Subject: Gait trainer for our rehabilitation customers

We supply equipment builders who sell to hospitals and clinics. Two of them want a mobile gait rehabilitation exoskeleton trainer for adults who cannot yet stand or walk alone: it raises the patient and moves the legs through a walking pattern. They add their own gait software, so the machine must take its commands over CAN. We expect 100 a year, at a works cost of about €18,000, and can spend no more than €20,000 on tooling.

Patients are 1.50 to 1.90 m tall, weigh up to 100 kg and are up to 380 mm across the hips. The trainer lifts them 600 mm, from a chair to standing, within 10 s. They then train on the floor or with the feet just clear of it, at up to 50 steps a minute. A patient may put 1,000 N on one foot, or push down with 400 N through one hand.

One therapist moves it between rooms. It must pass a 1,050 mm door, park within 1,600 mm, stay under 1,650 mm high and weigh less than 135 kg. A chair 540 mm wide at the floor must fit under the patient.

It runs for an hour on a 24 V battery, which our charger (29.4 V, 5 A) refills. Its plug needs a socket in a 22 mm panel hole.

Therapist and patient must each be able to stop it. If power fails the legs must hold, and one therapist must still be able to get the patient down onto a chair. Gaps that can close on a hand must stay at 25 mm or more (ISO 13854). Use is indoors, with daily disinfectant wiping, and any fabric that touches the patient must come off without tools for washing.

Please propose a design.

The designer's answer:

The brief holds two machines: a lift for a person, and a pair of legs that move that person's legs. I keep their loads apart. The lift and a harness carry the weight, and the leg drives only move the legs. If the drives had to hold up a crouching 100 kg patient as well, they would set the size and cost of everything else.

**Lifting a person without a gantry**

An overhead boom is the obvious way to hang a harness. For a 1.90 m patient it would stand above 1.90 m, and the limit is 1.65 m. Two side columns stay low, but they stand where the therapist works and need two synchronised lifts. I choose one column behind the patient, at the closed end of a U-shaped base that is open to the front.

The hip axis travels from 525 to 1,125 mm above the floor. The column's face is 590 mm behind it and the front wheels touch down 210 mm ahead of it, so the patient hangs inside the wheelbase.

I take 1,400 N at the hip axis: 1,000 N of patient and about 400 N of pelvis frame and legs. On the two 40 x 60 x 3 mm S355 uprights this gives 1,400 x 0.706 m = 990 N m, about 55 MPa nominal. The base rails are 60 x 30 x 3 mm tube. With the patient on one leg, a front castor takes about 800 N. At the deck's edge that is 800 x 895 / 4,670 mm³ = 153 MPa, with some 13 mm of spring at the castor. That is strong enough for a 355 MPa yield but not stiff, and I accept it for a low, light rail. The spigot's weld lies there too, and its fatigue has to be worked out.

A 20 x 10 mm ball screw drives the lift. The motor's 1.27 N m through 5:1 at 80% gives 1.27 x 5 x 0.8 x 2π / 0.010 = 3.2 kN, which I rate at 3 kN. At 3,000 rpm it moves 100 mm/s. A ring load cell between nut and carriage tells the controller how much weight is relieved.

One arm passes through the column's slot and carries everything. Each step twists it one way and then the other, so I size it for 1,000 N at 200 mm off the middle, or 200 N m. It is 50 mm wide in a 66 mm slot and 70 mm high. Milled from below and left open, walls of 4 and 5 mm have a torsion constant of about 4,700 mm⁴. With a 5 mm lid screwed on it is 4 x (46 x 65)² / (2 x 46/5 + 2 x 65/4) = 700,000 mm⁴, and the arm twists by 0.23°. The lid therefore carries load. Each of its twenty M5 screws sees 200,000 / (2 x 46 x 65) x 29 = 970 N from the twist and grips about 1,600 N by friction. Four dowels back them up at the lid's ends.

**Legs that stay thin beside the patient**

For the hip I take a limp leg of a 100 kg patient plus the machine's own, with hip and knee at 62° and the longest thigh: (10 x 0.20 + 6.1 x 0.47 + 4.3 x 0.47 + 4 x 0.10) x 9.81 x sin 62° = 63 N m. The knee, with the shank level, needs about 26 N m.

A 0.64 N m flat motor, a toothed belt and a 100:1 strain wave reducer give 0.64 x 32/21 x 100 x 0.7 = 68 N m and 118°/s at the hip. The knee has 30 and 25 teeth, for 50 N m rated and 150°/s. With the thigh level the hip needs about 71 N m, which draws briefly on its 110 N m peak. All four joints share motor, reducer, housing and shaft; only pulleys, belt and a set screw differ. That makes 400 nearly equal drives a year, and the cost aim asks for it.

Motor and brake in line with the reducer would save the belt, but the drive would stand 113 mm out from the bar's inner face. With the motor 86 mm down the link it stands 77 mm. The reducer's crossed roller bearing is the joint's bearing.

I leave the ankle unpowered. Another motor and reducer weigh 1.8 kg, which adds 7 N m at the hip and takes it past its rating. A torsion spring lifts the toe instead. The foot plate is 8 mm 7075: 1,000 N at its middle bends the ear at the inner screws with 1,000 x 71.5 / (72 x 8²/6) = 93 MPa.

By body proportions, thighs run from 0.245 x 1,500 = 368 mm to 466 mm. A tongue slides in each bar, with index holes every 10 mm: 360 to 470 mm for the thigh, 410 to 550 mm from the knee to the machine's ankle axis, which lies 21 mm above the tread, lower than the patient's own ankle. A knee at 0.285 of body height needs 407 to 521 mm there, plus the shoe's sole. Each leg also slides sideways on two short rails, 20 mm inward and 40 mm outward.

**Holding, stopping and letting down**

Every motor has a spring-applied brake. Through the gearing 1 N m holds 152 N m at the hip and 120 N m at the knee. Two stop buttons on the column and one under each of the patient's thumbs open a two-channel safety relay, which cuts torque and brake current at all five drives without passing through the controller. Reserve cells can free the leg brakes alone. The therapist bends the knees, pulls a knob that lifts the lift's brake by cable, and the patient sinks onto the chair in the groin straps. I estimate 35 mm/s.

The supply and signal lines of each leg hang in a loop inside the column, run through the arm above its lid and reach the drives in conduit. Another loop passes each knee.

**Made a hundred at a time**

€20,000 of tooling rules out injection moulds for the large covers. The leg and base covers are vacuum formed ABS, trimmed by router; housings with bosses are printed in PA12. Most load-bearing aluminium is milled from 6061, or from 7075 at the joints; the 7075 foot plate is laser-cut. Castings would need patterns and still have to be machined. Frames are sawn and laser-cut steel, welded, with the rail seats ground afterwards so that both guide rails lie in one plane. Motors, reducers, ball screw, guides, castors, drives and battery are bought.

The base and column frame come first, then rails, lift drive, carriage and arm. Battery, boards and looms follow, and the arm's lid is screwed on from below once the looms lie in it. The column is closed before the pelvis frame is fitted. Joint drives are built and belted on the bench with their bars; each leg then goes together from the hip plate down. For service the handle, which is bolted through the rear panel, comes off first, then the panel.

**Check against the brief**

- Works cost and tooling: not costed, which has to be done before release. Shared drives, formed and printed covers and standard bought parts serve them. The layout suits 100 a year.
- CAN: met. The bus joins all five drives to the controller, and a socket on the rear panel leads to a second CAN port on the controller board. Without these an outside computer would have to be spliced in there.
- Height range of patients: met by proportion, to be tried on people. Hips of 380 mm: met, 427 mm clear at the widest setting.
- Lift: met, 600 mm in 6 s.
- Feet clear of the floor: met, 51 mm under the heel of the longest leg with the toe up.
- 50 steps a minute: the knee needs about 90°/s and the hip 60°/s, within their speeds; to be tested with a patient's leg.
- 1,000 N on one foot: nominal stresses are well below yield. The legs' slotted tongues see 1,000 x 84 / (23 x 12²/6) = 152 MPa, and 7075 yields at about 500. The arm sees 42 MPa nominal in bending, but I expect about 105 MPa at the rear corner of its lid. 6061 endures only about 97 MPa fully reversed, so fatigue at that corner must be calculated; to be tested.
- 400 N through one hand: to be tested. The arm rest tube is the tightest spot, at an estimated 148 MPa beside its front screws. Aluminium with a yield of 170 would leave too little for someone leaning on it, so the tube is S355 like the base rails, for 355/148 = 2.4. Its plugs are milled to clear the rounder corners and the weld seam inside.
- Door: met, 915 mm over the brake pedals in any position. Length: met, about 1,400 mm with the legs hanging. Height: met, 1,459 mm with the handset on top.
- Mass: my budget is 105 kg, and adding up the pieces gives about 123 kg, steel arm rests included. That is under 135; to be weighed. For moving it, one therapist has a handle and direction locks on the rear castors; the push needed is to be measured.
- Chair: met in width, 603 mm clear with the front castors swung inward. Missed for a chair with arms, which would stand where the machine's hips and legs are, and for one with a tall back: at the bottom of the travel the pelvis frame hangs about 585 mm above the floor behind the patient, and one leg's conduit about 525 mm, so it takes a stool, or an armless chair whose back ends below both. Would that do for your customers?
- One hour at 24 V: 480 Wh allows 480 W on average; to be tested. Charger and 22 mm socket: met, rated 29.4 V and 5 A in a 22.5 mm hole.
- Stops for both people: met for the patient, with a button on each grip, since one alone would be no use to a patient whose hand on that side is weak. Met for the therapist behind the column, but missed for one beside the patient. Each arm rest needs a stop within reach from there; its box, its place and its lead have to be worked out. Legs that hold: met by brake torque, 152 N m against 71 at the hip and 120 against 26 at the knee. Lowering without power: provided, its speed to be tested.
- 25 mm gaps: missed. The thigh cover is 27 mm below the side housing when standing, about 8 mm when seated and under 2 mm at full bend. The housing and the plate that carries it must end higher, with that plate's lower screws moved up, and the hip plate's front edge must be set back, to leave 25 mm even there; the servo drives inside must be rearranged to clear the arm rest's root. At the shortest thigh setting the bending knee's cover also closes to about 5 mm from the thigh cover and 13 mm from the end of the thigh bar, so both must end higher. Hands belong on the grips while the patient sits or rises. The slot leaves 44 mm below the arm and 40 mm above it. When the upper buffers squeeze by 11 mm, 29 remain; 25 mm at rest would shrink to 14.
- Wiping and washing: washing is met, resistance to disinfectant isn't shown. The hard surfaces, arm pads and grips can be wiped, but alcohol can crack ABS, so covers, paint and pads must be tried with the products in use; belt, cuffs and groin straps come off without tools. So does the strap that buckles over the belt. It ends in sewn eyes, which a closed slot would keep on, so each anchor's slot is open at the top behind a 3 mm lip: the eye is pushed back and lifted off. A forward pull holds it under the lip, and 1,000 N bends the prong it sits on with 1,000 x 26 / (6 x 29²/6) = 31 MPa.

One limit lives in software: the controller must restrict how far thigh and shank swing back together, or the longest leg's heel can reach the column. A fault there could crush a foot, so a separate angle monitor must open the safety relay in time. Its sensors, limits and stopping time have to be worked out.

The model that follows does not have the wider gaps at hip and knee, the stops on the arm rests or the angle monitor yet. Its release waits for these three, for the open sums and tests above and for your answer on the chair.

design.py (build123d, millimetres) builds the pieces and their assembly, and ends with product, the parts list, where each made piece names the folder of its shop programs. Part 1 of 5:

FILE: design.py
"""Gait rehabilitation exoskeleton trainer: two powered legs on a lifting pelvis frame, one column and a U-shaped base on castors."""
import math
from collections import defaultdict
from contextlib import contextmanager

from build123d import *


LEFT, RIGHT = SIDES = (-1, 1)  # as seen from the front
HAND = {LEFT: "left", RIGHT: "right"}
X, Y, Z = Vector(1, 0, 0), Vector(0, 1, 0), Vector(0, 0, 1)
PITCH = {3: 0.5, 4: 0.7, 5: 0.8, 6: 1, 8: 1.25, 10: 1.5, 12: 1.75}
CLEAR = {3: 3.4, 4: 4.5, 5: 5.5, 6: 6.6, 8: 9, 10: 11, 12: 13.5}
LEAD_IN, PRESS = 0.4, 0.02  # a hole for a pressed m6 dowel is reamed so much under size

# Base
RAIL_X, RAIL_W, RAIL_H, RAIL_Z, RAIL_FRONT, RAIL_REAR = 378, 60, 30, 145, -265, 1050
TUBE_WALL, TUBE_R = 3, 4
CASTOR_Y, CASTOR_PAD, WHEEL_D, WHEEL_W, TRAIL = (-235, 1005), (48, 56, 12), 100, 32, 25
CASTOR_Z = RAIL_Z - RAIL_H / 2 - CASTOR_PAD[2]
CROSS_Y, CROSS_HALF, SPIGOT_X, WELD_ROOM, TIE_W = (708, 915), RAIL_X - RAIL_W / 2, 312, 5, 25
NOSE_L, NOSE_W, NOSE_SCREWS = 205, 65, (105, 180)
DECK_Z, DECK_T, DECK_HALF, DECK_FRONT, DECK_REAR, PLINTH_HALF, SHOULDER_KNEE = RAIL_Z + RAIL_H / 2, 5, 383, 685, 948, 200, 300
DECK_TOP = DECK_Z + DECK_T
RAIL_BOLT_X, RAIL_BOLT_Y = 360, (760, 815, 870, 925)
SHOULDER_H, SHOULDER_OUT, SHOULDER_LEAN, SHOULDER_RAKE, SHOULDER_WALL, END_CAP_T = 106, 370, 23, 16, 2.5, 12
SHOULDER_GAP, GLUE_LINE = 0.5, 0.08
SHOULDER_SCREWS = [(170, 640), (325, 765), (165, 865)]
DECK_WINDOWS = [[(132, 16), (132, 46), (98, 46), (98, 82)], [(102, 153), (102, 232)]]  # their right halves, under the column
HOOD_WINDOWS = [[(148, 153), (310, 153), (310, 193), (328, 193), (328, 290), (180, 290), (180, 258), (148, 258)], [(186, 40), (206, 40), (250, 82), (186, 82)]]  # on each side, round the hood's posts
SOCKET_Y, KEY_Y, SOCKET_Z, SOCKET_PLATE_T = 816, 872, 60, 2

# Column: y is measured from its front face, z from the deck
COLUMN_Y, COLUMN_W, COLUMN_D, COLUMN_R, SHELL_T, SHELL_H, HEAD_H = 590, 284, 240, 20, 3, 1247, 28
SLOT_W, SLOT_Z, TRIM_T = 66, (436, 1190), 4  # the slot ends 44 under the lowest cantilever and 40 over the highest, 33 and 29 with the buffers squeezed: a finger needs 25 (ISO 13854)
FRAME_SCREW_X, FRAME_SCREW_Z = 56, (450, 780, 1080)
FRAME_SCREWS = [(s * FRAME_SCREW_X, z) for s in SIDES for z in FRAME_SCREW_Z]
PLINTH_H, PLINTH_STEP = 42, 19
FOOT_T, FOOT_BOLT_X, FOOT_BOLT_Y = 12, 120, (72, 168, 208)  # the front pair has nuts, the others go into the tie bars
FOOT_BOLTS = [(s * FOOT_BOLT_X, y) for y in FOOT_BOLT_Y for s in SIDES]
UPRIGHT_X, UPRIGHT_Y, UPRIGHT_W, UPRIGHT_D, UPRIGHT_L = 78, 116, 40, 60, 1238
UPRIGHT_BACK = UPRIGHT_Y + UPRIGHT_D / 2
TOP_T, VENT = 8, (UPRIGHT_W - 14, UPRIGHT_D - 14, 8)  # the top plate is the lift's upper stop; it and the foot are open over each upright
SEAT_W, SEAT_T, SEAT_SHIFT, GUIDE_Z, LIFT_RAIL_L = 30, 10, 3, 420, 820
DATUM_PINS = [(x, 12) for x in (50, 290, 530, 770)]  # the left rail is pushed against them
SEAT_Y = UPRIGHT_Y - UPRIGHT_D / 2 - SEAT_T
GUIDE_H, GUIDE_PITCH, BLOCK_HOLES = 30, 60, [(a, b) for a in (-18, 18) for b in (-16, 16)]  # size 20 profile rail, ISO 12090
STAY_Z, STAY_L, PANEL_T, PANEL_SCREW_Y = (135, 635, 1185), COLUMN_W / 2 - SHELL_T - UPRIGHT_X - UPRIGHT_W / 2, 2, 227
HANDLE_Z, HANDLE_D, HANDLE_HALF, HANDLE_REACH, HANDLE_R, HANDLE_PLATE_T = 885, 25, 110, 115, 55, 5
HANDLE_SCREWS = [(x, z) for x in (-UPRIGHT_X, UPRIGHT_X) for z in (-20, 20)]
POST_L, POST_T = COLUMN_D - PANEL_T - UPRIGHT_BACK, 12
SCREEN_Z, SCREEN_SCREWS, STOP_BUTTONS = 1130, [(x, z) for x in (-98, 98) for z in (-71, 71)], [(-90, 985), (90, 985)]
LOWERING_KNOB, LEG_RELEASE, CAN_SOCKET = (26, 985), (-26, 985), (-100, 700)
HEAD_SCREWS = [(x, 180) for x in (-90, 90)]
TRAY_T, TRAY_Z, TRAY_SCREWS = 4, (215, 835), [(x, z) for x in (-UPRIGHT_X, UPRIGHT_X) for z in (230, 450, 820)]
TRAY_TAB, TRAY_WINDOWS = (-20, 40, 895), [(-72, -16, 235, 365), (34, 72, 235, 365), (-72, 2, 722, 802), (20, 70, 600, 690)]  # under the reserve cells; behind the boards
BOARDS = {"Power board": (180, 100, 0, 295), "Controller board": (110, 70, -35, 760), "Stop board": (84, 64, 45, 640)}  # width, height, x, z
PLUGS = {  # pin 1 of each keyed plug
    "Power board": {"motor rail": (-38, 28), "return": (-74, 32), "left leg": (-70, -30), "right leg": (-42, -30), "lift": (-14, -30), "brake": (12, -30),
                    "battery": (40, -38), "logic": (36, 40), "stop": (36, 28), "key": (38, 6), "charger": (80, 14)},
    "Controller board": {"supply": (-38, -27), "safety": (-18, -28), "lift": (8, -28), "load cell": (26, -28),
                         "left leg": (-41, 28), "right leg": (-23, 28), "screen": (-5, 28), "outside": (11, 28), "handset": (26, 28)},
    "Stop board": {"supply": (-28, -24), "lift": (0, -26), "relay": (17, -24), "left leg": (-29, 26), "right leg": (-14, 26), "release": (5, 26), "reserve": (24, 26)}}
SHEATH, RED_WIRE, CONDUIT = "black rubber", "red plastic", "#b9bcc6 plastic"
BOARD_T, BOARD_INSET, STANDOFF_L = 1.6, 5, 10
STUDS = ("motor rail", "return")  # M5, for ring lugs
BOARD_POSTS = {"Power board": [(-22, 14), (4, 6), (-23, -43)]}  # behind the studs, fuses and plugs
UNITS = {"Contactor": (40, 50, 55, [(-40, 425), (40, 425)]), "Brake resistor": (48, 66, 26, [(50, 535)]), "Lift drive": (80, 64, 34, [(-45, 535)]),
         "Safety relay": (45, 80, 70, [(-35, 650)]), "Reserve cells": (54, 54, 40, [(10, 848)])}  # width, height, depth, places
LOOM_D, LOOM_X, LOOM_Z, SHOULDER_HOLE, HANDSET_HOLE = 10, 42, {LEFT: 747, RIGHT: 715}, (190, 60), (75, 175)
GROMMETS = {"Loom grommet": (25, TRAY_T, LOOM_D), "Cord grip": (18, SHELL_T, 2.5), "Conduit grommet": (20, 2.5, LOOM_D)}  # hole, wall, bore: split, and the plugs pass their holes
BATTERY, BATTERY_STRAP_Y, BATTERY_SCREW_X = (180, 76, 170), 188, 104
STRAP_BAR, STRAP_R, STRAP_HALF, STRAP_END, STRAP_DROP = (2, 16), 4, BATTERY[0] / 2 + 1.1, BATTERY_SCREW_X + 8, BATTERY[2] + 4
BATTERY_Y = UPRIGHT_BACK + BATTERY[1] / 2

# Lift
LIFT_RANGE, LIFT_SPEED, CARRIAGE_T, CARRIAGE_Z, BLOCK_Z = (-530, 70), 100, 15, (-70, 110), (-44, 46)
CARRIAGE_Y = COLUMN_Y + SEAT_Y - GUIDE_H - CARRIAGE_T
SCREW_Y, SCREW_D, SCREW_LEAD, SCREW_L = 100, 20, 10, 890
MOUNT_Z, MOUNT_H, MOUNT_EAR, MOUNT_SCREWS = 315, 75, 21, (-60, -15)  # its top face
SUPPORT_D, SUPPORT_T, SUPPORT_SCREW_R = 40, 15, 25  # FK15 support unit
GEARHEAD_PILOT, GEARHEAD_T, GEARHEAD_SCREW_R, LIFT_MOTOR_D, LIFT_MOTOR_L = 50, 8, 35, 60, 205  # 60 mm servo flange
COUPLING_Z, COUPLING_L = -64, 42
NUT_D, NUT_FLANGE, NUT_T, NUT_SCREW_R, CELL_H = 36, 58, 10, 23.5, 24  # flanged nut to DIN 69051
NUT_BRACKET_Z, NUT_BRACKET_H, NUT_BRACKET_SCREWS = 44, 40, [(x, z) for x in (-20, 20) for z in (10, 30)]
BUFFER_H, BUFFER_X, BUFFER_Y = 25, 28, SEAT_Y - GUIDE_H - CARRIAGE_T / 2
SHELF_W, SHELF_T, SHELF_REACH, SHELF_LEG, SHELF_SCREWS = 24, 14, 41, 60, (-28, -48)  # the lower buffers' brackets
BELLOWS_W, BELLOWS_Y, PLEAT = 80, COLUMN_Y + 6, 13  # a fold is two pleats, and opens to 22.5 in use
BELLOWS = {"lower": (42, 672), "upper": (32, 160)}  # folds, length as it stands; they open to 945 and 720 (1092 and 832 flat), and the lift draws 742 and 690
TRACK_T, TRACK_R, TRACK_L, TRACK_DEPTH, TRACK_FLANGE, TRACK_LIP = 1, 1.5, 840, 22, 22, 9  # a Z-shaped guide holds either edge of the bellows behind the shell
TRACK_X, TRACK_Z = BELLOWS_W / 2 + 1, (FRAME_SCREW_Z[0] + FRAME_SCREW_Z[-1]) / 2

# Pelvis
BEAM_Z, BEAM_H, BEAM_Y, BEAM_T, BEAM_HALF, CANTILEVER_W = 1210, 70, 230, 20, 240, 50
CANTILEVER_L = CARRIAGE_Y - BEAM_Y - BEAM_T
END_SCREWS, END_DOWELS = [(x, z) for x in (-16, 16) for z in (-12, 7, 26)], [(0, -4), (0, 18)]
WAY_HALF, WAY_TOP, BRANCH_Y = 11, -22, 370  # the looms' way into the cantilever, and where the right one leaves it
BOX_WALL, BOX_TOP, BOX_END, BOX_R, BOX_RIB_R = 4, 5, 28, 11, 5  # the cantilever is a box, with a rib over each screw of its lid
BOX_LID_Y, BOX_LID_L, BOX_LID_T, BOX_LID_PLAY = 191, 298, 5, 0.5  # the lid's middle, from the cross beam; it is let in flush
BOX_SEAT, BOX_WAY_H = BOX_LID_T - BEAM_H / 2, LOOM_D + 1  # the lid's seat, and the looms' room over it
BOX_SCREW_X, BOX_PITCH, BOX_BAYS, BOX_DOWEL_Y = 19, 29, 9, 142
BOX_SCREWS = [(s * BOX_SCREW_X, BOX_LID_Y + (k - BOX_BAYS / 2) * BOX_PITCH) for s in SIDES for k in range(BOX_BAYS + 1)]
BOX_DOWELS = [(s * BOX_SCREW_X, BOX_LID_Y + end * BOX_DOWEL_Y) for s in SIDES for end in SIDES]
WIDTH_RANGE, WIDTH_RAIL_X, WIDTH_RAIL_L, WIDTH_BLOCK_X = (-20, 40), 76, 160, 150
WIDTH_RAIL_Z = (-24, 24)  # two rails a side take the arm's moment as a couple
SLIDE_T, SLIDE_IN, STRIP_T, STRIP_SCREWS, CLAMP_X, CLAMP_STAGGER = 15, 100, 4, (108, 123), 48, 12
SLIDE_Y = BEAM_Y - GUIDE_H - SLIDE_T / 2
BRACKET_HALF, BRACKET_D, BRACKET_LOW = 65, 80, -50
BRACKET_SCREWS = [(x, z) for x in (-48, 48) for z in (-14, 22)]
HIP_Z, LEG_X = 1055, 180  # hip axis, inner face of the leg bars
ARM_X, ARM_T, ARM_FRONT, ARM_LOW, ARM_TOP, HIP_SEAM = 196, 16, -40, 62, 181, 100  # heights above the hip axis
ARM_REAR = SLIDE_Y - SLIDE_T / 2
ARM_SCREWS, HIP_SCREWS, ANCHOR_T = (76, 106, 168), [(y, z) for z in (85, 160) for y in (-22, 22)], 6
OUTRIGGER_Y, REST_X, REST_Z, REST_FRONT, GRIP_Y = (40, 94), 322, 166, -306, -288
OUTRIGGER_MIDDLE = sum(OUTRIGGER_Y) / 2
OUTRIGGER_SCREWS, OUTRIGGER_DOWELS = [(OUTRIGGER_MIDDLE + 9 * a, 8 * b) for a in SIDES for b in SIDES], [OUTRIGGER_MIDDLE + 20 * s for s in SIDES]
PLUG_W, PLUG_H, PLUG_L, PLUG_SCREWS = 53.6, 23.6, 73, [(x, y) for x in (-20, 20) for y in (-26, 30)]  # screws close to the arm beam's side walls
PLUG_SLOT_W, PLUG_SLOT_L = 28, 58  # lightens the plug
PLUG_R, SEAM_ROOM = 4, 1.5  # clear the steel tube's inner corners and its weld seam
PAD_W, PAD_H, PAD_Y, PAD_PLATE_T, PAD_SCREWS = 112, 44, (-232, 185), 4, [(14, -200), (-14, -45)]
PAD_WINDOWS = [(-186, -59), (-31, 80)]  # over the arm beam
SIDE_OUT, SIDE_TOP, SIDE_SEAM, SIDE_SCREWS, CAP_SCREWS = 257, 195, 174, [(-28, 122), (150, 160)], (10, 130)
DRIVE_Y, DRIVE_Z, DRIVE_EARS = (68, 140), 108, (-32, 32)
DRIVE_SOCKETS = {"motor": (-18, 0), "encoders": (0, 0), "in": (18, -9), "out": (18, 9), "stop in": (0, -17), "stop out": (0, 17)}
CONDUIT_Y, LOOM_ENTRY = 275, {LEFT: ((36, 180, ARM_LOW), -Z), RIGHT: ((34, ARM_REAR + SLIDE_T, DRIVE_Z - 9), Y)}  # hole in the side housing, and the way out
CLAMP_SCREWS = [(s * 18, 9) for s in SIDES]

# Legs: in a link's own frame X runs fore and aft, Y up the link, Z outward from the bar's inner face
THIGH, SHANK, LENGTHS, INDEX_PITCH = 430, 420, {"thigh": (360, 470), "shank": (410, 550)}, 10  # the shank is set from the knee to the ankle
HIP_POSE, KNEE_POSE = {LEFT: -2, RIGHT: 1}, {LEFT: 5, RIGHT: 1}  # flexion
HIP_RANGE, KNEE_RANGE, ANKLE_UP, ANKLE_DOWN = (-20, 100), (-5, 100), 20, 15
BAR_W, BAR_T, BAR_TOP, BAR_END, WALL_X = 56, 16, 46, {"thigh": 290, "shank": 330}, 21.5
LINK_W, LINK_T, OVERLAP, DISC_R, NOTCH_R = 30, 12, 70, 44, 38
LINK_Z = BAR_T - LINK_T
TICK_D, TICK_DEPTH = 4, 0.2
LID_L, LID_T, LID_SCREWS, LID_COVER_SCREW, LOCK_AT, STOP_PIN_AT, LOCK_Z = 100, 13, (10, 74), 87, 48, 18, 10  # from the bar's end
STOP_W, STOP_FROM, STOP_TO, STOP_SCREW, STOP_PLAY = 14, 39, 63, 55, 0.5  # the block runs with this play to the joint cap, and to the output flange
STOP_Z, STOP_T = LINK_Z + STOP_PLAY, LINK_T - 2 * STOP_PLAY
FLANGE_D, FLANGE_T, SPIGOT_D, OUTPUT_R, OUTPUT_PILOT, OUTPUT_DEPTH = 80, 3, 24, 21, 26, 12
REDUCER_D, REDUCER_L, CASE_R, HOUSING_R, HOUSING_HALF, HOUSING_T = 85, 37, 38, 46, 38, 6  # size 25 short-cup unit
MOTOR_D, MOTOR_L, MOTOR_AT, MOTOR_SCREW_R, FEET = 64, 33, 86.2, 22, (54, 122)
BRAKE_D, BRAKE_L = 40, 18
SHIM_GAP, END_FLOAT = 1, 0.05  # under the input shaft's bearing in the output flange
REDUCER_Z = BAR_T + FLANGE_T
PLATE_Z = REDUCER_Z + REDUCER_L
PULLEY_Z, TEETH, BELT_PITCH, BELT_W, RATIO = PLATE_Z + HOUSING_T + 1, {"hip": (32, 21), "knee": (30, 25)}, 3, 9, 100
RATINGS = {"hip": {"rated": 68, "peak": 110, "speed": 118}, "knee": {"rated": 50, "peak": 100, "speed": 150}}
HEAD_HOLES = [(x, -50.5) for x in (-11.5, 11.5)]  # encoder head
COVER_Z, COVER_WALL, COVER_SCREW_Z, COVER_SWING, COVER_FULLNESS = 17, 2.5, 23, 61, 5
COVER_ROWS = {  # along the link, half width, outer face
    "thigh": [(54, 53, 81), (-17, 53, 82), (-77, 52.4, 82), (-136, 50, 81), (-196, 47.2, 78), (-255, 44, 73), (-327, 39.2, 63)],
    "shank": [(54, 53, 82), (-21, 53, 82), (-84, 52.1, 81.5), (-147, 48, 77), (-210, 43.1, 70), (-273, 39.1, 60), (-348, 34.2, 47)]}
COVER_END = {"thigh": -315, "shank": -336}
COVER_POSTS = {link: [(HOUSING_HALF, FEET[0], 12), (BAR_W / 2, BAR_END[link] - LID_COVER_SCREW, length)] for link, length in (("thigh", 16), ("shank", 10))}  # root, place, length
BRIDGE_AT, BRIDGE_W, BRIDGE_T, BRIDGE_POST, BRIDGE_SCREWS = 169, 25, 12, 7, [(s * WALL_X, -6) for s in SIDES]  # under the shank cover's middle screws
COVER_POSTS["shank"].append((BAR_W / 2, BRIDGE_AT - BRIDGE_POST, 16))
COVER_DRAFT = math.tan(math.radians(1.5))
CUFF_AT, CUFF_H, CUFF_T, CUFF_SCREW, CALF_AT, CALF_SCREW = (119, 210), 56, 6, 16, 180, 40
PEG_AT, PEG_Z, PEG_LUG, PEG_SCREWS = 118, 7, (20, 54), (32, 46)
THIGH_PAD_X, THIGH_PAD_Y, THIGH_PAD_AT, THIGH_PAD_H, THIGH_PAD_FLAT, THIGH_PAD_R, SHELL_SCREW_X, SHELL_SCREW_Z = 95, 96, 164, 235, 22, 46, 10, 19
SHELL_SCREWS = [(s * SHELL_SCREW_X, THIGH_PAD_AT - at - way * SHELL_SCREW_Z) for s in SIDES for at, way in zip(CUFF_AT, SIDES)]  # each bracket's outer pair of holes
CHEEK_T, THRUST_T, ANKLE_R, ANKLE_HALF, SOLE, ANKLE_PIN_R = 10, 1.5, 22, 32, 24, 15
FORK_W = LINK_T + 2 * THRUST_T + 0.2
ANKLE_W, AXLE_D, AXLE_SEAT, BUSH_D, PIN_OUT = FORK_W + 2 * CHEEK_T, 14, 15, 16, 13.5  # ISO 3547 bushes
ANKLE_SCREWS = [(x, y) for x in (-12.5, 12.5) for y in (-22, 22)]
FOOT_IN, FOOT_W, HEEL, TOE, HEEL_R, FOOT_PLATE_T, CUP_H, CUP_WALL, CUP_FRONT = 84, 124, 62, -140, 42, 8, 48, 7, -38
TOE_SLOTS = [(-36, -50), (-12, -58), (12, -66), (36, -74)]  # x, rear end: they lighten the plate between its treads
CUP_SCREWS = [(s * (FOOT_W - CUP_WALL) / 2, -28) for s in SIDES] + [(s * 14, HEEL - CUP_WALL / 2) for s in SIDES]
STRAP_PIVOT, FOOT_STRAP_T, STRAP_RISE = (-29, 37), 2, 50
STRAP_POSE = {"Ladder strap": {LEFT: -57, RIGHT: -59}, "Instep strap": {LEFT: -10, RIGHT: 284}}  # open; counted from the toe, upward and on round the heel
STRAP_SWING = {"Ladder strap": {LEFT: (-63, 95), RIGHT: (-63, 116)}, "Instep strap": dict.fromkeys(SIDES, (-10, 317))}  # until they meet the foot plate or the open calf cuff
SPRING_WIRE, SPRING_R, SPRING_PITCH, SPRING_LEG, SPRING_FREE = 3, 9, 3.15, 12, -11  # on its arbor 0.45 N m at the stop and 1.9 with the foot level
SPRING_LAG = math.degrees(math.acos((SPRING_R + SPRING_WIRE / 2 + 2.5) / ANKLE_PIN_R))
SPRING_WRAP = 3 * 360 + 180 - ANKLE_UP - 2 * SPRING_LAG

# Sewn pieces. Left and right are cut from one flat pattern, corners (x, y, radius), and straps are straight webbing
CLOTH_T, WEBBING_T, TAB_T, BELT_WEBBING, CUFF_WEBBING, BUCKLE_BAR = 5, 2, 1, 50, 38, 4
BINDING, SEAM_W, SEAM_DEPTH = 7, 1.2, 0.25  # the bound edge, and the seam that draws it in; its stitches are one line
BELT_Z, BELT_HALF, BELT_FLAT, BELT_R, BELT_LOOP_X = 1249, 66, 87, 65, 76
RINGS, RING_Z, RING_W, RING_LAP = (265, -320), 48, 20, 14  # D-rings on the belt's upper edge
FLAP_Y, FLAP_AT, WRAP_AT, CALF_FLAT, CALF_R, CALF_TURN = 50, 155, 100, 32, 30, 45
PATTERNS = {
    "Outer flap": [(0, 0, 9), (255, -10, 25), (252, -128, 25), (0, -125, 9)],
    "Inner flap": [(0, 0, 9), (320, -24, 22), (314, -122, 22), (0, -105, 9)],
    "Calf wrap": [(25, 0, 40), (292, -24, 25), (288, -150, 25), (25, -165, 40), (-25, -165, 40), (-250, -140, 35), (-254, -36, 35), (-25, 0, 40)],
    "Waist belt": [(125, 66, 150), (230, 44, 150), (670, 44, 30), (670, -44, 30), (230, -44, 150), (125, -66, 150),
                   (-125, -66, 150), (-230, -44, 150), (-580, -42, 34), (-580, 42, 34), (-230, 44, 150), (-125, 66, 150)]}
STRAPS = {"Belt strap left": 590, "Belt strap right": 150, "Thigh strap": (230, 400), "Calf strap": (190, 320)}  # to the socket's bar, to the free end
PATCHES = {"Lumbar pad": (76, 104, 14, CLOTH_T), "Lumbar strip": (18, 112, 2, WEBBING_T), "Calf pad": (52, 150, 16, CLOTH_T),  # width, height, corner, thickness
           "Hook patch": (80, 64, 22, WEBBING_T), "Loop tab": (30, 50, 6, TAB_T), "Hook tab": (30, 50, 6, TAB_T)}
# Long fields of hook and loop close belt and cuffs at any girth; on the legs the soft loop faces the patient.
# With 40 of overlap or more they fit, at the skin, a waist of 730 to 1160, a thigh of 400 to 660 and a calf of 250 to 440.
FIELDS = {  # the cloth, its arm, corners
    "Waist loop field": ("Waist belt", 0, [(222, 33, 8), (650, 33, 14), (650, -33, 14), (222, -33, 8)]),
    "Thigh hook field": ("Outer flap", 0, [(100, -16, 3), (243, -21, 14), (241, -116, 14), (132, -115, 3)]),
    "Thigh loop field": ("Inner flap", 0, [(24, -20, 4), (304, -38, 11), (300, -106, 11), (24, -94, 4)]),
    "Calf hook field": ("Calf wrap", 1, [(-110, -25, 4), (-240, -46, 22), (-238, -129, 22), (-93, -146, 4)]),
    "Loop patch": ("Calf wrap", 0, [(106, -20, 4), (279, -35, 14), (276, -139, 14), (178, -144, 4)])}
THIGH_SHELL_Y, THIGH_STRAP_AT, SPACER_T, TAB_AT = THIGH_PAD_Y + 2 * TAB_T + 4, 204, 2.5, 31  # the shell's back; the strap drops in between shell and bracket
GROIN_EYE, GROIN_ENDS, GROIN_PAD = (26, 68, 40, 81), (-246, 860), (322, 590, 60)  # the anchor's window, y and z; a loop of 800 to 1080; from, to, width
# They hang open: folds (distance, heading, angle, radius) outward from the root
DRAPE = {
    "Outer flap left": [(19, 36, -110, 7), (135, 2, -40, 9)],
    "Outer flap right": [(28, 37, 80, 7), (154, 0, 70, 7)],
    "Inner flap left": [(34, 7, -12, 12), (49, 32, 76, 7), (63, 44, 137, 7)],
    "Inner flap right": [(49, 26, 12, 18), (55, 47, -150, 7)],
    "Thigh strap left": [(82, -28, -45, 13), (111, 34, 151, 4), (169, 41, -120, 4)],
    "Thigh strap right": [(97, 28, 12, 8), (87, 50, -145, 3), (151, -40, -55, 10)],
    "Calf wrap left": [(45, 7, 69, 10), (65, 30, -135, 10)],
    "Calf wrap right": [(37, 24, -39, 12), (67, 23, 138, 10)],
    "Calf wing left": [(160, -1, -86, 12)],
    "Calf wing right": [(98, -8, 96, 12)],
    "Calf strap left": [(87, 35, 169, 4), (84, 55, 27, 30)],
    "Calf strap right": [(85, 25, 12, 7), (85, 46, 164, 4)],
    "Waist belt left": [(188, 50, 150, 12), (281, 50, -41, 22)],
    "Waist belt right": [(213, 9, 16, 15), (320, 0, 180, 17), (437, 0, 180, 13), (540, 0, 180, 9), (629, 0, 180, 5)],  # its spare length is rolled in behind the buckle
    "Belt strap left": [(75, -9, 25, 9), (88, 42, -149, 5), (228, -19, 39, 9)],
    "Belt tail": [(309, 21, 76, 20), (313, 32, -26, 27), (398, -24, 83, 32)],
    "Belt strap right": [(71, 1, -26, 4), (85, 25, 148, 4)]}
TONGUES = {"Thigh strap left": (310, 1), "Thigh strap right": (262, 1), "Calf strap left": (227, 1), "Calf strap right": (237, 1), "Belt strap left": (268, -1)}  # where each is set, and on which face

# ---------------------------------------------------------------- features

FEATURES = defaultdict(lambda: {"holes": []})  # by builder: the piece before drilling, its holes, its flat and its folds


def block(x0, x1, y0, y1, z0, z1, mode=Mode.ADD):
    with Locations((min(x0, x1), min(y0, y1), min(z0, z1))):
        Box(abs(x1 - x0), abs(y1 - y0), abs(z1 - z0), align=Align.MIN, mode=mode)


def rod(at, along, d, length, mode=Mode.ADD):
    add(Solid.make_cylinder(d / 2, length, Plane(at, z_dir=along)), mode=mode)


def pad(sketch, z0, z1, mode=Mode.ADD, plane=Plane.XY):
    """Extrudes a sketch between two heights above a plane."""
    extrude(plane.offset(z0) * sketch, z1 - z0, dir=plane.z_dir, mode=mode)


def outline(*corners):
    """A polygon; a corner's third number rounds it."""
    with BuildSketch() as s:
        with BuildLine():
            at = [Vector(c[0], c[1]) for c in corners]
            ends = []
            for k, c in enumerate(corners):
                a, b = at[k - 1] - at[k], at[(k + 1) % len(at)] - at[k]
                reach = min(c[2] / math.tan(math.radians(a.get_angle(b)) / 2), 0.49 * a.length, 0.49 * b.length) if len(c) > 2 else 0
                ends.append((at[k] + a.normalized() * reach, at[k] + b.normalized() * reach))
                if reach:
                    TangentArc(*ends[k], tangent=-a)
            for k in range(len(at)):
                Line(ends[k - 1][1], ends[k][0])
        make_face()
    return s.sketch


def oblong(x0, x1, y0, y1, r=0):
    return outline((x0, y0, r), (x1, y0, r), (x1, y1, r), (x0, y1, r))


def turned(*profile, mode=Mode.ADD):
    """Revolves corners (radius, z) about Z."""
    revolve(Plane.XZ * outline(*profile), Axis.Z, mode=mode)


def polar(r, angle, centre=(0, 0)):
    return centre[0] + r * math.cos(math.radians(angle)), centre[1] + r * math.sin(math.radians(angle))


def circle_of(count, r, start=0, centre=(0, 0)):
    return [polar(r, start + 360 * k / count, centre) for k in range(count)]


def level(points, z):
    return [(x, y, z) for x, y in points]


def drill(p, points, along, d, depth, sink=0, blind=False, **words):
    """Holes from the points on; sink is the diameter of a 90 degree countersink; a blind hole ends in the drill's point."""
    FEATURES[p].setdefault("blank", p.part)
    tools = []
    for at in points:
        mouth = Plane(at, z_dir=along)
        FEATURES[p]["holes"].append(dict(at=tuple(mouth.origin), along=tuple(along), d=d, depth=depth, sink=sink, blind=blind, **words))
        tool = Solid.make_cylinder(d / 2, depth, mouth)
        if blind:
            tool += Solid.make_cone(d / 2, 0, 0.3 * d, mouth.offset(depth))
        if "tap" in words:
            tool += Solid.make_cylinder(words["tap"] / 2, words["thread"], mouth)
        tools.append(tool + Solid.make_cone(sink / 2, 0, sink / 2, mouth) if sink else tool)
    add(tools, mode=Mode.SUBTRACT)


def tap(p, points, along, m, depth, through=False):
    drill(p, points, along, round(m - PITCH[m] + 0.01, 1), depth if through else depth + 3 * PITCH[m], tap=m, thread=depth)


def ream(p, points, along, d, depth, blind=False):
    drill(p, points, along, d, depth, d + 2 * LEAD_IN, blind, ream=True)


def countersink(p, points, along, m, depth):
    drill(p, points, along, CLEAR[m], depth, sink=2.24 * m)


def seat(at, along, d, depth):
    """A bored seat with its lead-in."""
    rod(at, along, d, depth, Mode.SUBTRACT)
    add(Solid.make_cone(d / 2 + LEAD_IN, d / 2, LEAD_IN, Plane(at, z_dir=along)), mode=Mode.SUBTRACT)


def k_factor(radius, t):
    return 0.38 if radius <= t else 0.43 if radius <= 3 * t else 0.5


def allowance(angle, radius, t):
    return math.radians(abs(angle)) * (radius + k_factor(radius, t) * t)


def bend(start, heading, angle, radius, t):
    """The fold that begins so far from the flat's origin."""
    return start + allowance(angle, radius, t) / 2, heading, angle, radius


def swing(fold_line, t, share=1.0):
    """How a fold, or the first share of it, moves the flat beyond."""
    distance, heading, angle, radius = fold_line
    length = allowance(angle, radius, t)
    axis = Rot(Z=heading) * Pos(distance - length / 2, 0, t + radius if angle > 0 else -radius)
    return axis * Rot(Y=-angle * share) * Pos(-length * share, 0, 0) * axis.inverse()


def leaf(folds, t):
    """The frame of the flat that lies beyond these folds."""
    return math.prod((swing(line, t) for line in folds), start=Location())


def square_folds(start, *steps):
    """Folds straight across a strap; each step is (the straight before it, angle, radius)."""
    folds = []
    for straight, angle, radius in steps:
        folds.append(bend(start + straight, 0, angle, radius, WEBBING_T))
        start += straight + allowance(angle, radius, WEBBING_T)
    return folds


def jog(straight, rise):
    """Two steps that set a strap aside."""
    angle = math.copysign(30, rise)
    return (straight, angle, 2), (2 * abs(rise) - 1.62, -angle, 2)


def sewn_eye(start, way, radius=BUCKLE_BAR / 2, straight=3):
    """A strap's end, led round a bar and laid back on itself."""
    return square_folds(start, (0, 180 * way, radius), *jog(straight, 2 * radius * way))


def shifted(folds, x, y=0):
    return [(distance + Vector(x, y).dot(Vector(*polar(1, heading))), heading, angle, radius) for distance, heading, angle, radius in folds]


def reversed_arm(folds, way=1):
    """The same folds on the arm that runs toward -X."""
    return [(distance, 180 - heading, angle * way, radius) for distance, heading, angle, radius in folds]


def layered(folds, face):
    """The folds of webbing that lies on the upper (1) or lower (-1) face of folded cloth."""
    lines, gained = [], Vector()
    for distance, heading, angle, radius in folds:
        r, way = radius - WEBBING_T if angle * face > 0 else radius + CLOTH_T, Vector(*polar(1, heading))
        more = allowance(angle, r, WEBBING_T) - allowance(angle, radius, CLOTH_T)
        lines.append((distance + gained.dot(way) + more / 2, heading, angle, r))
        gained += way * more
    return lines


def fold(p, flat, t, *arms, on=Plane.XY, seam=None):
    """A sheet from its flat pattern; each arm is a row of folds, and a seam sinks into both faces."""
    FEATURES[p].update(flat=flat, thickness=t, arms=arms, plane=on, seam=seam)

    def across(heading, distance):
        return Plane((*polar(distance, heading), 0), x_dir=(*polar(1, heading + 90), 0), z_dir=(*polar(1, heading), 0))

    def sheet(face):
        solid = Solid.extrude(face, Z * t)
        return solid.cut(*[Solid.extrude(Pos(Z=z) * seam.face(), Z * SEAM_DEPTH) for z in (0, t - SEAM_DEPTH)]).solid() if seam else solid

    def crossings(cut, *faces):
        line = Edge.make_line(cut.origin - cut.x_dir * 2000, cut.origin + cut.x_dir * 2000)
        return sorted(cut.to_local_coords(Vector(v)).X for face in faces if face for v in face.face().intersect(line).vertices())

    def section(span):
        lower = [(span[0], 0), *[at for a, b in zip(span[1:-1:2], span[2::2]) for at in ((a, 0), (a, SEAM_DEPTH), (b, SEAM_DEPTH), (b, 0))], (span[-1], 0)]
        return Wire.make_polygon(lower + [(x, t - z) for x, z in lower[::-1]])

    base, solids = flat.face(), []
    for arm in arms:
        rest, place = base, Location()
        for k, line in enumerate(arm):
            distance, heading, angle, radius = line
            length = allowance(angle, radius, t)
            cuts = [across(heading, distance + length * (i / 8 - 0.5)) for i in range(9)]
            near = rest.split(cuts[0], Keep.BOTTOM)
            if k:
                solids.append(place * sheet(near))
            else:
                base = near
            spans = [crossings(c, rest, seam) for c in cuts]
            sections = [swing(line, t, i / 8) * (c * section(s)) for i, (c, s) in enumerate(zip(cuts, spans))]
            if all(abs(s[0] - spans[0][0]) + abs(s[-1] - spans[0][-1]) < 1e-4 for s in spans):
                axis = Axis(cuts[0].origin + Z * (t + radius if angle > 0 else -radius), cuts[0].x_dir * -math.copysign(1, angle))
                solids.append(place * Solid.revolve(Face(sections[0]), abs(angle), axis))
            else:
                solids.append(place * Solid.make_loft(sections))
            rest, place = rest.split(cuts[-1], Keep.TOP), place * swing(line, t)
        solids.append(place * sheet(rest))
    FEATURES[p]["base"] = base
    add(on * (sheet(base).fuse(*solids, glue=True, tol=1e-4) if solids else sheet(base)))


def pierced(sketch, *rows):
    """A sketch with rows (diameter, points) of holes."""
    with BuildSketch() as s:
        add(sketch)
        for d, points in rows:
            with Locations(*points):
                Circle(d / 2, mode=Mode.SUBTRACT)
    return s.sketch


def slot(a, b, width):
    with BuildSketch() as s:
        SlotCenterPoint((Vector(a) + Vector(b)) / 2, b, width)
    return s.sketch


def box_section(w, h):
    with BuildSketch() as s:
        RectangleRounded(w, h, TUBE_R)
        RectangleRounded(w - 2 * TUBE_WALL, h - 2 * TUBE_WALL, TUBE_R - TUBE_WALL, mode=Mode.SUBTRACT)
    return s.sketch


def handed(side):
    """Turns the right-hand piece into the left-hand one."""
    if side == LEFT:
        mirror(about=Plane.YZ, mode=Mode.REPLACE)


# ---------------------------------------------------------------- base

def make_base_rail(side):
    with BuildPart() as p:
        pad(box_section(RAIL_W, RAIL_H), RAIL_FRONT - RAIL_REAR, 0, plane=Plane.XZ)
        drill(p, [(side * (RAIL_BOLT_X - RAIL_X), y - RAIL_FRONT, RAIL_H / 2) for y in RAIL_BOLT_Y], -Z, CLEAR[8], TUBE_WALL)
        drill(p, [(0, y - RAIL_FRONT, -RAIL_H / 2) for y in CASTOR_Y], Z, CLEAR[12], TUBE_WALL)
        tap(p, [(side * RAIL_W / 2, y, 0) for y in NOSE_SCREWS], X * -side, 3, TUBE_WALL, through=True)
    return p.part


def make_castor_pad():
    w, l, t = CASTOR_PAD
    with BuildPart() as p:
        fold(p, oblong(-w / 2, w / 2, -l / 2, l / 2, 5), t)
        tap(p, [(0, 0, 0)], Z, 12, t, through=True)  # M12 castor stem
    return p.part


def make_rail_spigot():
    with BuildPart() as p:  # enters the front cross tube
        block(SPIGOT_X - CROSS_HALF, CROSS_HALF - SPIGOT_X, -23, 27, -10, 10)
        tap(p, [(0, 27, 0)], -Y, 8, 20)
    return p.part


def make_nut_bar():
    with BuildPart() as p:  # lies in the rail, under the deck's screws
        block(-8, 8, RAIL_BOLT_Y[0] - 15, RAIL_BOLT_Y[-1] + 15, -12, 0)
        tap(p, [(0, y, 0) for y in RAIL_BOLT_Y], -Z, 8, 12, through=True)
    return p.part


def make_rail_nose(side):
    half = NOSE_W / 2
    with BuildPart() as p:
        pad(outline((-4, -13), (NOSE_L, -13), (NOSE_L, 17), (55, 30, 120), (-4, 19, 3)), -half, half, plane=Plane.YZ)
        pad(oblong(-half, half, -4, NOSE_L + 20, 6), -20, 40, Mode.INTERSECT)
        pad(outline((-half - 1, 16), (-1, 32), (-half - 1, 32)), -NOSE_L - 1, 5, Mode.SUBTRACT, Plane.XZ)  # facets on the inner side and the outer
        pad(outline((half + 1, 16), (half + 1, 32), (half - 12, 32)), -NOSE_L - 1, 5, Mode.SUBTRACT, Plane.XZ)
        pad(oblong(-RAIL_W / 2 - 0.4, RAIL_W / 2, -30, RAIL_H / 2, TUBE_R), -NOSE_L - 1, 0.4, Mode.SUBTRACT, Plane.XZ)
        pad(outline((8, 14), (130, 14), (130, 18), (55, 26), (8, 18)), -4, 21, Mode.SUBTRACT, Plane.YZ)
        drill(p, [(half, y, 0) for y in NOSE_SCREWS], -X, CLEAR[3], 4)
        handed(side)
    return p.part


def make_tube_plug():
    with BuildPart() as p:  # its ribs are 1 larger than the tube's bore; drawn as pressed in
        pad(oblong(-RAIL_W / 2, RAIL_W / 2, -RAIL_H / 2, RAIL_H / 2, TUBE_R), 0, 4)
        pad(oblong(-27, 27, -12, 12, 1), -12, 0)
        pad(oblong(-25, 25, -10, 10, 1), -12, 0, Mode.SUBTRACT)
    return p.part


def make_cross_tube(front):
    half = CROSS_HALF - WELD_ROOM * front  # the front one ends short of the spigots' welds
    with BuildPart() as p:
        pad(box_section(RAIL_W, RAIL_H), -half, half, plane=Plane.YZ)
        if front:
            drill(p, [(s * SPIGOT_X, -RAIL_W / 2, 0) for s in SIDES], Y, CLEAR[8], TUBE_WALL)
    return p.part


def make_tie_bar():
    with BuildPart() as p:  # takes the column's moment to both cross tubes
        block(-TIE_W / 2, TIE_W / 2, CROSS_Y[0] + RAIL_W / 2 - COLUMN_Y, CROSS_Y[1] - RAIL_W / 2 - COLUMN_Y, -RAIL_H, 0)
        tap(p, [(0, y, 0) for y in FOOT_BOLT_Y[1:]], -Z, 10, RAIL_H, through=True)
    return p.part


def deck_side(out, inset=0):
    """Corners of the deck's right side, front to rear, from the column's face."""
    front, rear = DECK_FRONT - COLUMN_Y + inset, DECK_REAR - COLUMN_Y
    return [(PLINTH_HALF - 0.4 * inset, inset, 20), (SHOULDER_KNEE - 0.4 * inset, front, 20), (out, front, 3), (out, rear, 3)]


def make_deck():
    right = deck_side(DECK_HALF)
    bolts = [(s * RAIL_BOLT_X, y - COLUMN_Y) for s in SIDES for y in RAIL_BOLT_Y]
    screws = [(s * x, y - COLUMN_Y) for s in SIDES for x, y in SHOULDER_SCREWS]
    with BuildPart() as p:
        with BuildSketch(mode=Mode.PRIVATE) as flat:
            add(pierced(outline(*right, *[(-x, y, r) for x, y, r in right[::-1]]), (CLEAR[10], FOOT_BOLTS), (CLEAR[8], bolts), (5, screws)))
            for half in DECK_WINDOWS:
                add(outline(*[(s * x, y, 8) for s in SIDES for x, y in half[::s]]), mode=Mode.SUBTRACT)
            for s in SIDES:
                add([outline(*[(s * x, y, 8) for x, y in window[::s]]) for window in HOOD_WINDOWS], mode=Mode.SUBTRACT)
        fold(p, flat.sketch, DECK_T)
    return p.part


SHOULDER_END = Plane((SHOULDER_OUT + GLUE_LINE, 0, 0), x_dir=Y, z_dir=(SHOULDER_H, 0, SHOULDER_LEAN)).location
SOCKETS = Plane((-SHOULDER_OUT - GLUE_LINE, 0, 0), x_dir=-Y, z_dir=(-SHOULDER_H, 0, SHOULDER_LEAN)).location


def shoulder_body(wall, past=0):
    """The hood over the deck's right side, or the room in it; past carries it on toward the column."""
    inner = COLUMN_W / 2 + 1 - past
    with BuildPart() as p:
        for z in (SHOULDER_GAP - 3 * wall, SHOULDER_H - wall):
            inset = wall + SHOULDER_RAKE * z / SHOULDER_H
            *front, (x, y, _), _ = deck_side(SHOULDER_OUT - wall - SHOULDER_LEAN * z / SHOULDER_H, inset)
            rear, edge = DECK_REAR - COLUMN_Y - (inset + wall) / 2, inner + past * z / SHOULDER_H / 2
            with BuildSketch(Plane.XY.offset(z)):
                add(outline((edge, inset), *front, (x, y, 9 - wall), (x, rear, 9 - wall), (edge, rear)))
        loft(ruled=True)
        fillet([e for e in p.edges().group_by(Axis.Z)[-1] if e.center().X > edge + 1], 8 - wall)
    return p.part


def make_shoulder_cover(side):
    with BuildPart() as p:
        add(shoulder_body(0))
        add(shoulder_body(SHOULDER_WALL, 20), mode=Mode.SUBTRACT)
        handed(side)
        if side == LEFT:
            drill(p, [(SOCKETS * Pos(COLUMN_Y - y, SOCKET_Z, 1)).position for y in (SOCKET_Y, KEY_Y)], -Plane(SOCKETS).z_dir, 24, SHOULDER_WALL + 2)
    return p.part


def make_shoulder_post():
    with BuildPart() as p:  # bonded under the hood
        rod((0, 0, 0), Z, 16, SHOULDER_H - SHOULDER_WALL)
        drill(p, [(0, 0, 0)], Z, 3.1, 14, blind=True)
    return p.part


SOCKET_HOLES = [(COLUMN_Y - y, SOCKET_Z) for y in (SOCKET_Y, KEY_Y)]
SOCKET_SCREWS = [(SOCKET_HOLES[0][0] + 24, SOCKET_Z), (SOCKET_HOLES[1][0] - 24, SOCKET_Z)]


def panel_holes(sketch, points):
    """22 mm holes with their key notches, IEC 60947-5-1."""
    with BuildSketch() as s:
        add(pierced(sketch, (22.5, points)))
        with Locations(*[(x, y + 11) for x, y in points]):
            Rectangle(3.2, 4, mode=Mode.SUBTRACT)
    return s.sketch


def make_shoulder_cap(side):
    front, rear, top = DECK_FRONT - COLUMN_Y, DECK_REAR - COLUMN_Y, math.hypot(SHOULDER_H, SHOULDER_LEAN) - 2
    shape = outline(*[(side * y, z, r) for y, z, r in ((front + 1, SHOULDER_GAP, 2), (rear, SHOULDER_GAP, 2), (rear - SHOULDER_RAKE / 2, top, 8), (front + SHOULDER_RAKE, top, 8))])
    with BuildPart() as p:
        fold(p, shape if side == RIGHT else pierced(shape, (34, SOCKET_HOLES)), END_CAP_T)  # room for the panel nuts
        if side == LEFT:
            drill(p, level(SOCKET_SCREWS, END_CAP_T), -Z, 2.3, END_CAP_T)
    return p.part


def make_socket_plate():
    (right, z), (left, _) = SOCKET_SCREWS
    with BuildPart() as p:
        fold(p, panel_holes(pierced(oblong(left - 7, right + 7, z - 22, z + 22, 6), (3.2, SOCKET_SCREWS)), SOCKET_HOLES), SOCKET_PLATE_T)
    return p.part


def make_castor_stem():
    with BuildPart() as p:
        pad(oblong(-28, 28, -28, 28, 8), -3, 0)
        turned((0, 15), (6, 15), (6, -3), (22, -3), (22, -8), (8, -8), (8, -13.1), (14, -13.1), (14, -16), (0, -16))
    return p.part


def make_castor_fork(braked):
    axle = WHEEL_D / 2 - CASTOR_Z
    with BuildPart() as p:
        rod((0, 0, -13), Z, 54, 5)
        pad(outline((-20, -8), (30, -8, 6), (TRAIL + 13, axle - 12, 10), (TRAIL - 13, axle - 12, 10), (-20, -28, 20)), -22, 22, plane=Plane.YZ)
        block(-19, 19, -40, 60, -100, -13, Mode.SUBTRACT)
        rod((0, 0, -14), Z, 16.1, 7, Mode.SUBTRACT)
        rod((-29, TRAIL, axle), X, 8, 58)
        for s in SIDES:
            with BuildSketch(Plane((s * 22, TRAIL, axle), z_dir=X * s)):
                RegularPolygon(7.5, 6)
            extrude(amount=5)
            if braked:  # the pedal rocks; drawn as one with the fork
                pad(outline((s * 21, -22), (s * 34, -20), (s * 44, -1), (s * 56, -3), (s * 78, -30), (s * 74, -33), (s * 52, -22), (s * 40, -30), (s * 21, -30)), -14, 14, plane=Plane.XZ)
    return p.part

def make_castor_wheel():
    r, w = WHEEL_D / 2, WHEEL_W / 2
    with BuildPart() as p:
        turned((4.05, -18.8), (10, -18.8), (12, -8), (34, -8), (37, -w), (r, -w, 6), (r, w, 6), (37, w), (34, 8), (12, 8), (10, 18.8), (4.05, 18.8))
    return p.part


# ---------------------------------------------------------------- column

def rail_holes(length):
    count = round(length / GUIDE_PITCH)
    return [(length - GUIDE_PITCH * (count - 1)) / 2 + GUIDE_PITCH * k for k in range(count)]


def make_column_foot():
    right = [(50, 140, 12), (50, 58, 6), (134, 58, 12), (134, 235, 12)]
    with BuildPart() as p:
        with BuildSketch(mode=Mode.PRIVATE) as flat:
            add(pierced(outline(*right, *[(-x, y, r) for x, y, r in right[::-1]]), (12, FOOT_BOLTS)))
            with Locations(*[(s * UPRIGHT_X, UPRIGHT_Y) for s in SIDES]):
                RectangleRounded(*VENT, mode=Mode.SUBTRACT)
            add(oblong(-50, 50, 162, 208, 12), mode=Mode.SUBTRACT)
        fold(p, flat.sketch, FOOT_T)
        tap(p, [(s * BATTERY_SCREW_X, BATTERY_STRAP_Y, FOOT_T) for s in SIDES], -Z, 5, FOOT_T, through=True)
    return p.part


def make_upright():
    with BuildPart() as p:
        pad(box_section(UPRIGHT_W, UPRIGHT_D), 0, UPRIGHT_L)
        tap(p, [(0, UPRIGHT_D / 2, z - FOOT_T) for _, z in TRAY_SCREWS[:3]], -Y, 3, TUBE_WALL, through=True)
    return p.part


def make_rail_seat():
    with BuildPart() as p:  # ground, drilled and reamed after welding; nothing welded stands in the wheel's track
        block(-SHELF_LEG, LIFT_RAIL_L, SEAT_SHIFT - SEAT_W / 2, SEAT_SHIFT + SEAT_W / 2, -SEAT_T, 0)
        tap(p, [(x, 0, 0) for x in SHELF_SCREWS], -Z, 8, SEAT_T, through=True)
        tap(p, [(x, 0, 0) for x in rail_holes(LIFT_RAIL_L)], -Z, 5, SEAT_T, through=True)
        ream(p, level(DATUM_PINS, 0), -Z, 4 - PRESS, SEAT_T)
    return p.part


def make_mount_seat():
    with BuildPart() as p:  # ground in one plane with the rail seats
        block(-MOUNT_H, 0, -SEAT_W / 2, SEAT_W / 2, -SEAT_T, 0)
        tap(p, [(x, 0, 0) for x in MOUNT_SCREWS], -Z, 8, SEAT_T, through=True)
    return p.part


def make_buffer_bracket():
    tip = -SHELF_REACH - 11
    with BuildPart() as p:  # screwed onto the ground rail seat, under the rail
        pad(outline((0, -SHELF_LEG, 1), (0, -3, 1), (-MOUNT_EAR, -3, 8), (10 - SHELF_REACH, 0), (tip, 0, 1), (tip, -SHELF_T, 3), (-MOUNT_EAR, -SHELF_T, 6), (-MOUNT_EAR, -SHELF_LEG, 3)), -SHELF_W / 2, SHELF_W / 2)
        drill(p, [(-MOUNT_EAR, z, 0) for z in SHELF_SCREWS], X, CLEAR[8], MOUNT_EAR)
        tap(p, [(-SHELF_REACH, 0, 0)], -Y, 6, SHELF_T, through=True)
    return p.part


def make_column_top():
    right = [(42, 27, 8), (52, 80, 20), (104, 80, 4), (104, 188, 8), (82, 188, 8), (82, 152, 6), (52, 152, 4), (52, 105, 10)]
    with BuildPart() as p:
        with BuildSketch(mode=Mode.PRIVATE) as flat:
            add(outline(*right, *[(-x, y, r) for x, y, r in right[::-1]]))
            with Locations(*[(s * UPRIGHT_X, UPRIGHT_Y) for s in SIDES]):
                RectangleRounded(*VENT, mode=Mode.SUBTRACT)
        fold(p, flat.sketch, TOP_T)
        tap(p, level(HEAD_SCREWS, TOP_T), -Z, 4, TOP_T, through=True)
        tap(p, [(s * BUFFER_X, BUFFER_Y, TOP_T) for s in SIDES], -Z, 6, TOP_T, through=True)
    return p.part


def make_cover_stay():
    with BuildPart() as p:
        block(0, STAY_L, -6, 6, -6, 6)
        tap(p, [(STAY_L, 0, 0)], -X, 4, 9)
    return p.part


def make_handle_post():
    with BuildPart() as p:
        with BuildSketch(mode=Mode.PRIVATE) as flat:
            add(oblong(0, POST_L, -30, 30))
            add(oblong(14, POST_L - 24, -16, 16, 8), mode=Mode.SUBTRACT)
        fold(p, flat.sketch, POST_T)
        tap(p, [(POST_L, z, POST_T / 2) for _, z in HANDLE_SCREWS[:2]], -X, 6, 17)
    return p.part


def make_handle_plate():
    with BuildPart() as p:
        with BuildSketch(mode=Mode.PRIVATE) as flat:
            add(pierced(oblong(-130, 130, -32, 32, 12), (CLEAR[6], HANDLE_SCREWS), (8, [(s * HANDLE_HALF, 0) for s in SIDES])))
            add(oblong(-60, 60, -18, 18, 10), mode=Mode.SUBTRACT)
        fold(p, flat.sketch, HANDLE_PLATE_T)
    return p.part


def make_handle():
    with BuildPart() as p:  # for the therapist
        with BuildLine():
            FilletPolyline((-HANDLE_HALF, 0), (-HANDLE_HALF, HANDLE_REACH), (HANDLE_HALF, HANDLE_REACH), (HANDLE_HALF, 0), radius=HANDLE_R)
        with BuildSketch(Plane((-HANDLE_HALF, 0, 0), z_dir=Y)):
            Circle(HANDLE_D / 2)
            Circle(HANDLE_D / 2 - 2, mode=Mode.SUBTRACT)
        sweep()
    return p.part


def bellows_end(which):
    """Height above the deck at which the slot cover is anchored."""
    return BEAM_Z - DECK_TOP + (1 if which == "upper" else -1) * (BEAM_H / 2 + BELLOWS[which][1])


def make_column_shell():
    r = COLUMN_R - SHELL_T
    start = COLUMN_W / 2 - COLUMN_R
    side = start + allowance(90, r, SHELL_T) - COLUMN_R  # where y = 0 of a side wall lies in the flat
    edge = side + COLUMN_D
    with BuildPart() as p:
        with BuildSketch(mode=Mode.PRIVATE) as flat:
            screws = [(s * (side + y), z) for s in SIDES for y in (UPRIGHT_Y, PANEL_SCREW_Y) for z in STAY_Z]
            add(pierced(oblong(-edge, edge, 0, SHELL_H), (5, screws + FRAME_SCREWS), (24, [(-side - SHOULDER_HOLE[0], SHOULDER_HOLE[1])]),
                        (GROMMETS["Cord grip"][0], [(-side - HANDSET_HOLE[0], HANDSET_HOLE[1])])))
            add(oblong(-SLOT_W / 2, SLOT_W / 2, *SLOT_Z, 8), mode=Mode.SUBTRACT)
        fold(p, flat.sketch, SHELL_T, *[[bend(start, h, -90, r, SHELL_T)] for h in (0, 180)], on=Plane.XZ.offset(-SHELL_T))
    return p.part


def make_slot_frame():
    right = [(66, SLOT_Z[0] - 14, 8), (66, 1150, 20), (47, 1166, 20), (47, SHELL_H - 5, 22), (80, SHELL_H - 3), (80, SHELL_H)]
    with BuildPart() as p:
        with BuildSketch(mode=Mode.PRIVATE) as flat:
            add(outline(*right, *[(-c[0], *c[1:]) for c in right[::-1]]))
            add(oblong(-SLOT_W / 2, SLOT_W / 2, *SLOT_Z, 8), mode=Mode.SUBTRACT)
        fold(p, flat.sketch, TRIM_T)
        tap(p, level(FRAME_SCREWS, 0), Z, 4, TRIM_T, through=True)
    return p.part


def make_plinth():
    half, step = PLINTH_HALF - 8, COLUMN_W / 2
    right = [(half, 0, 3), (half, PLINTH_H, 3), (step, PLINTH_H, 3), (step - PLINTH_STEP, PLINTH_H - PLINTH_STEP, 3)]
    with BuildPart() as p:
        fold(p, outline(*right, *[(-x, z, r) for x, z, r in right[::-1]]), TRIM_T)
    return p.part


def make_bellows_anchor():
    start, t = 10, 3
    with BuildPart() as p:
        fold(p, oblong(-60, 60, -8, start + allowance(90, t, t) + 15, 2), t, [bend(start, 90, -90, t, t)], on=Plane.XZ.offset(-t))
    return p.part


def make_bellows_guide():
    t, r = TRACK_T, TRACK_R
    turn, edge = allowance(90, r, t), TRACK_X + TRACK_FLANGE - FRAME_SCREW_X
    web = FRAME_SCREW_X - TRACK_X - t - r
    lip = web + turn + TRACK_DEPTH - t - 2 * r
    holes = sorted({(0, s * (z - TRACK_Z)) for s in SIDES for z in FRAME_SCREW_Z})  # turned end for end, it fits the other side
    with BuildPart() as p:
        flat = pierced(oblong(r - lip - turn - TRACK_LIP, edge, -TRACK_L / 2, TRACK_L / 2, 3), (5, holes))
        fold(p, flat, t, [bend(web, 180, -90, r, t), bend(lip, 180, 90, r, t)], on=Plane.XZ.offset(-t))
    return p.part


def make_rear_panel():
    start = COLUMN_W / 2 - SHELL_T - 2 * PANEL_T
    edge = start + allowance(90, PANEL_T, PANEL_T) + 18
    with BuildPart() as p:
        with BuildSketch(mode=Mode.PRIVATE) as flat:
            add(pierced(panel_holes(oblong(-edge, edge, 0, SHELL_H), [*STOP_BUTTONS, LOWERING_KNOB, LEG_RELEASE, CAN_SOCKET]), (7, [(x, HANDLE_Z + z) for x, z in HANDLE_SCREWS]), (CLEAR[4], [(x, SCREEN_Z + z) for x, z in SCREEN_SCREWS])))
            add(oblong(-91, 91, SCREEN_Z - 64, SCREEN_Z + 64, 2), mode=Mode.SUBTRACT)
            with Locations((0, 260), (0, 780)), GridLocations(90, 12, 2, 5):  # vents
                SlotOverall(70, 4, mode=Mode.SUBTRACT)
        fold(p, flat.sketch, PANEL_T, *[[bend(start, h, 90, PANEL_T, PANEL_T)] for h in (0, 180)], on=Plane.XZ)
        for s in SIDES:
            drill(p, [(s * (COLUMN_W / 2 - SHELL_T), PANEL_SCREW_Y - COLUMN_D, z) for z in STAY_Z], X * -s, 5.4, PANEL_T)  # M4 clinch nuts
    return p.part
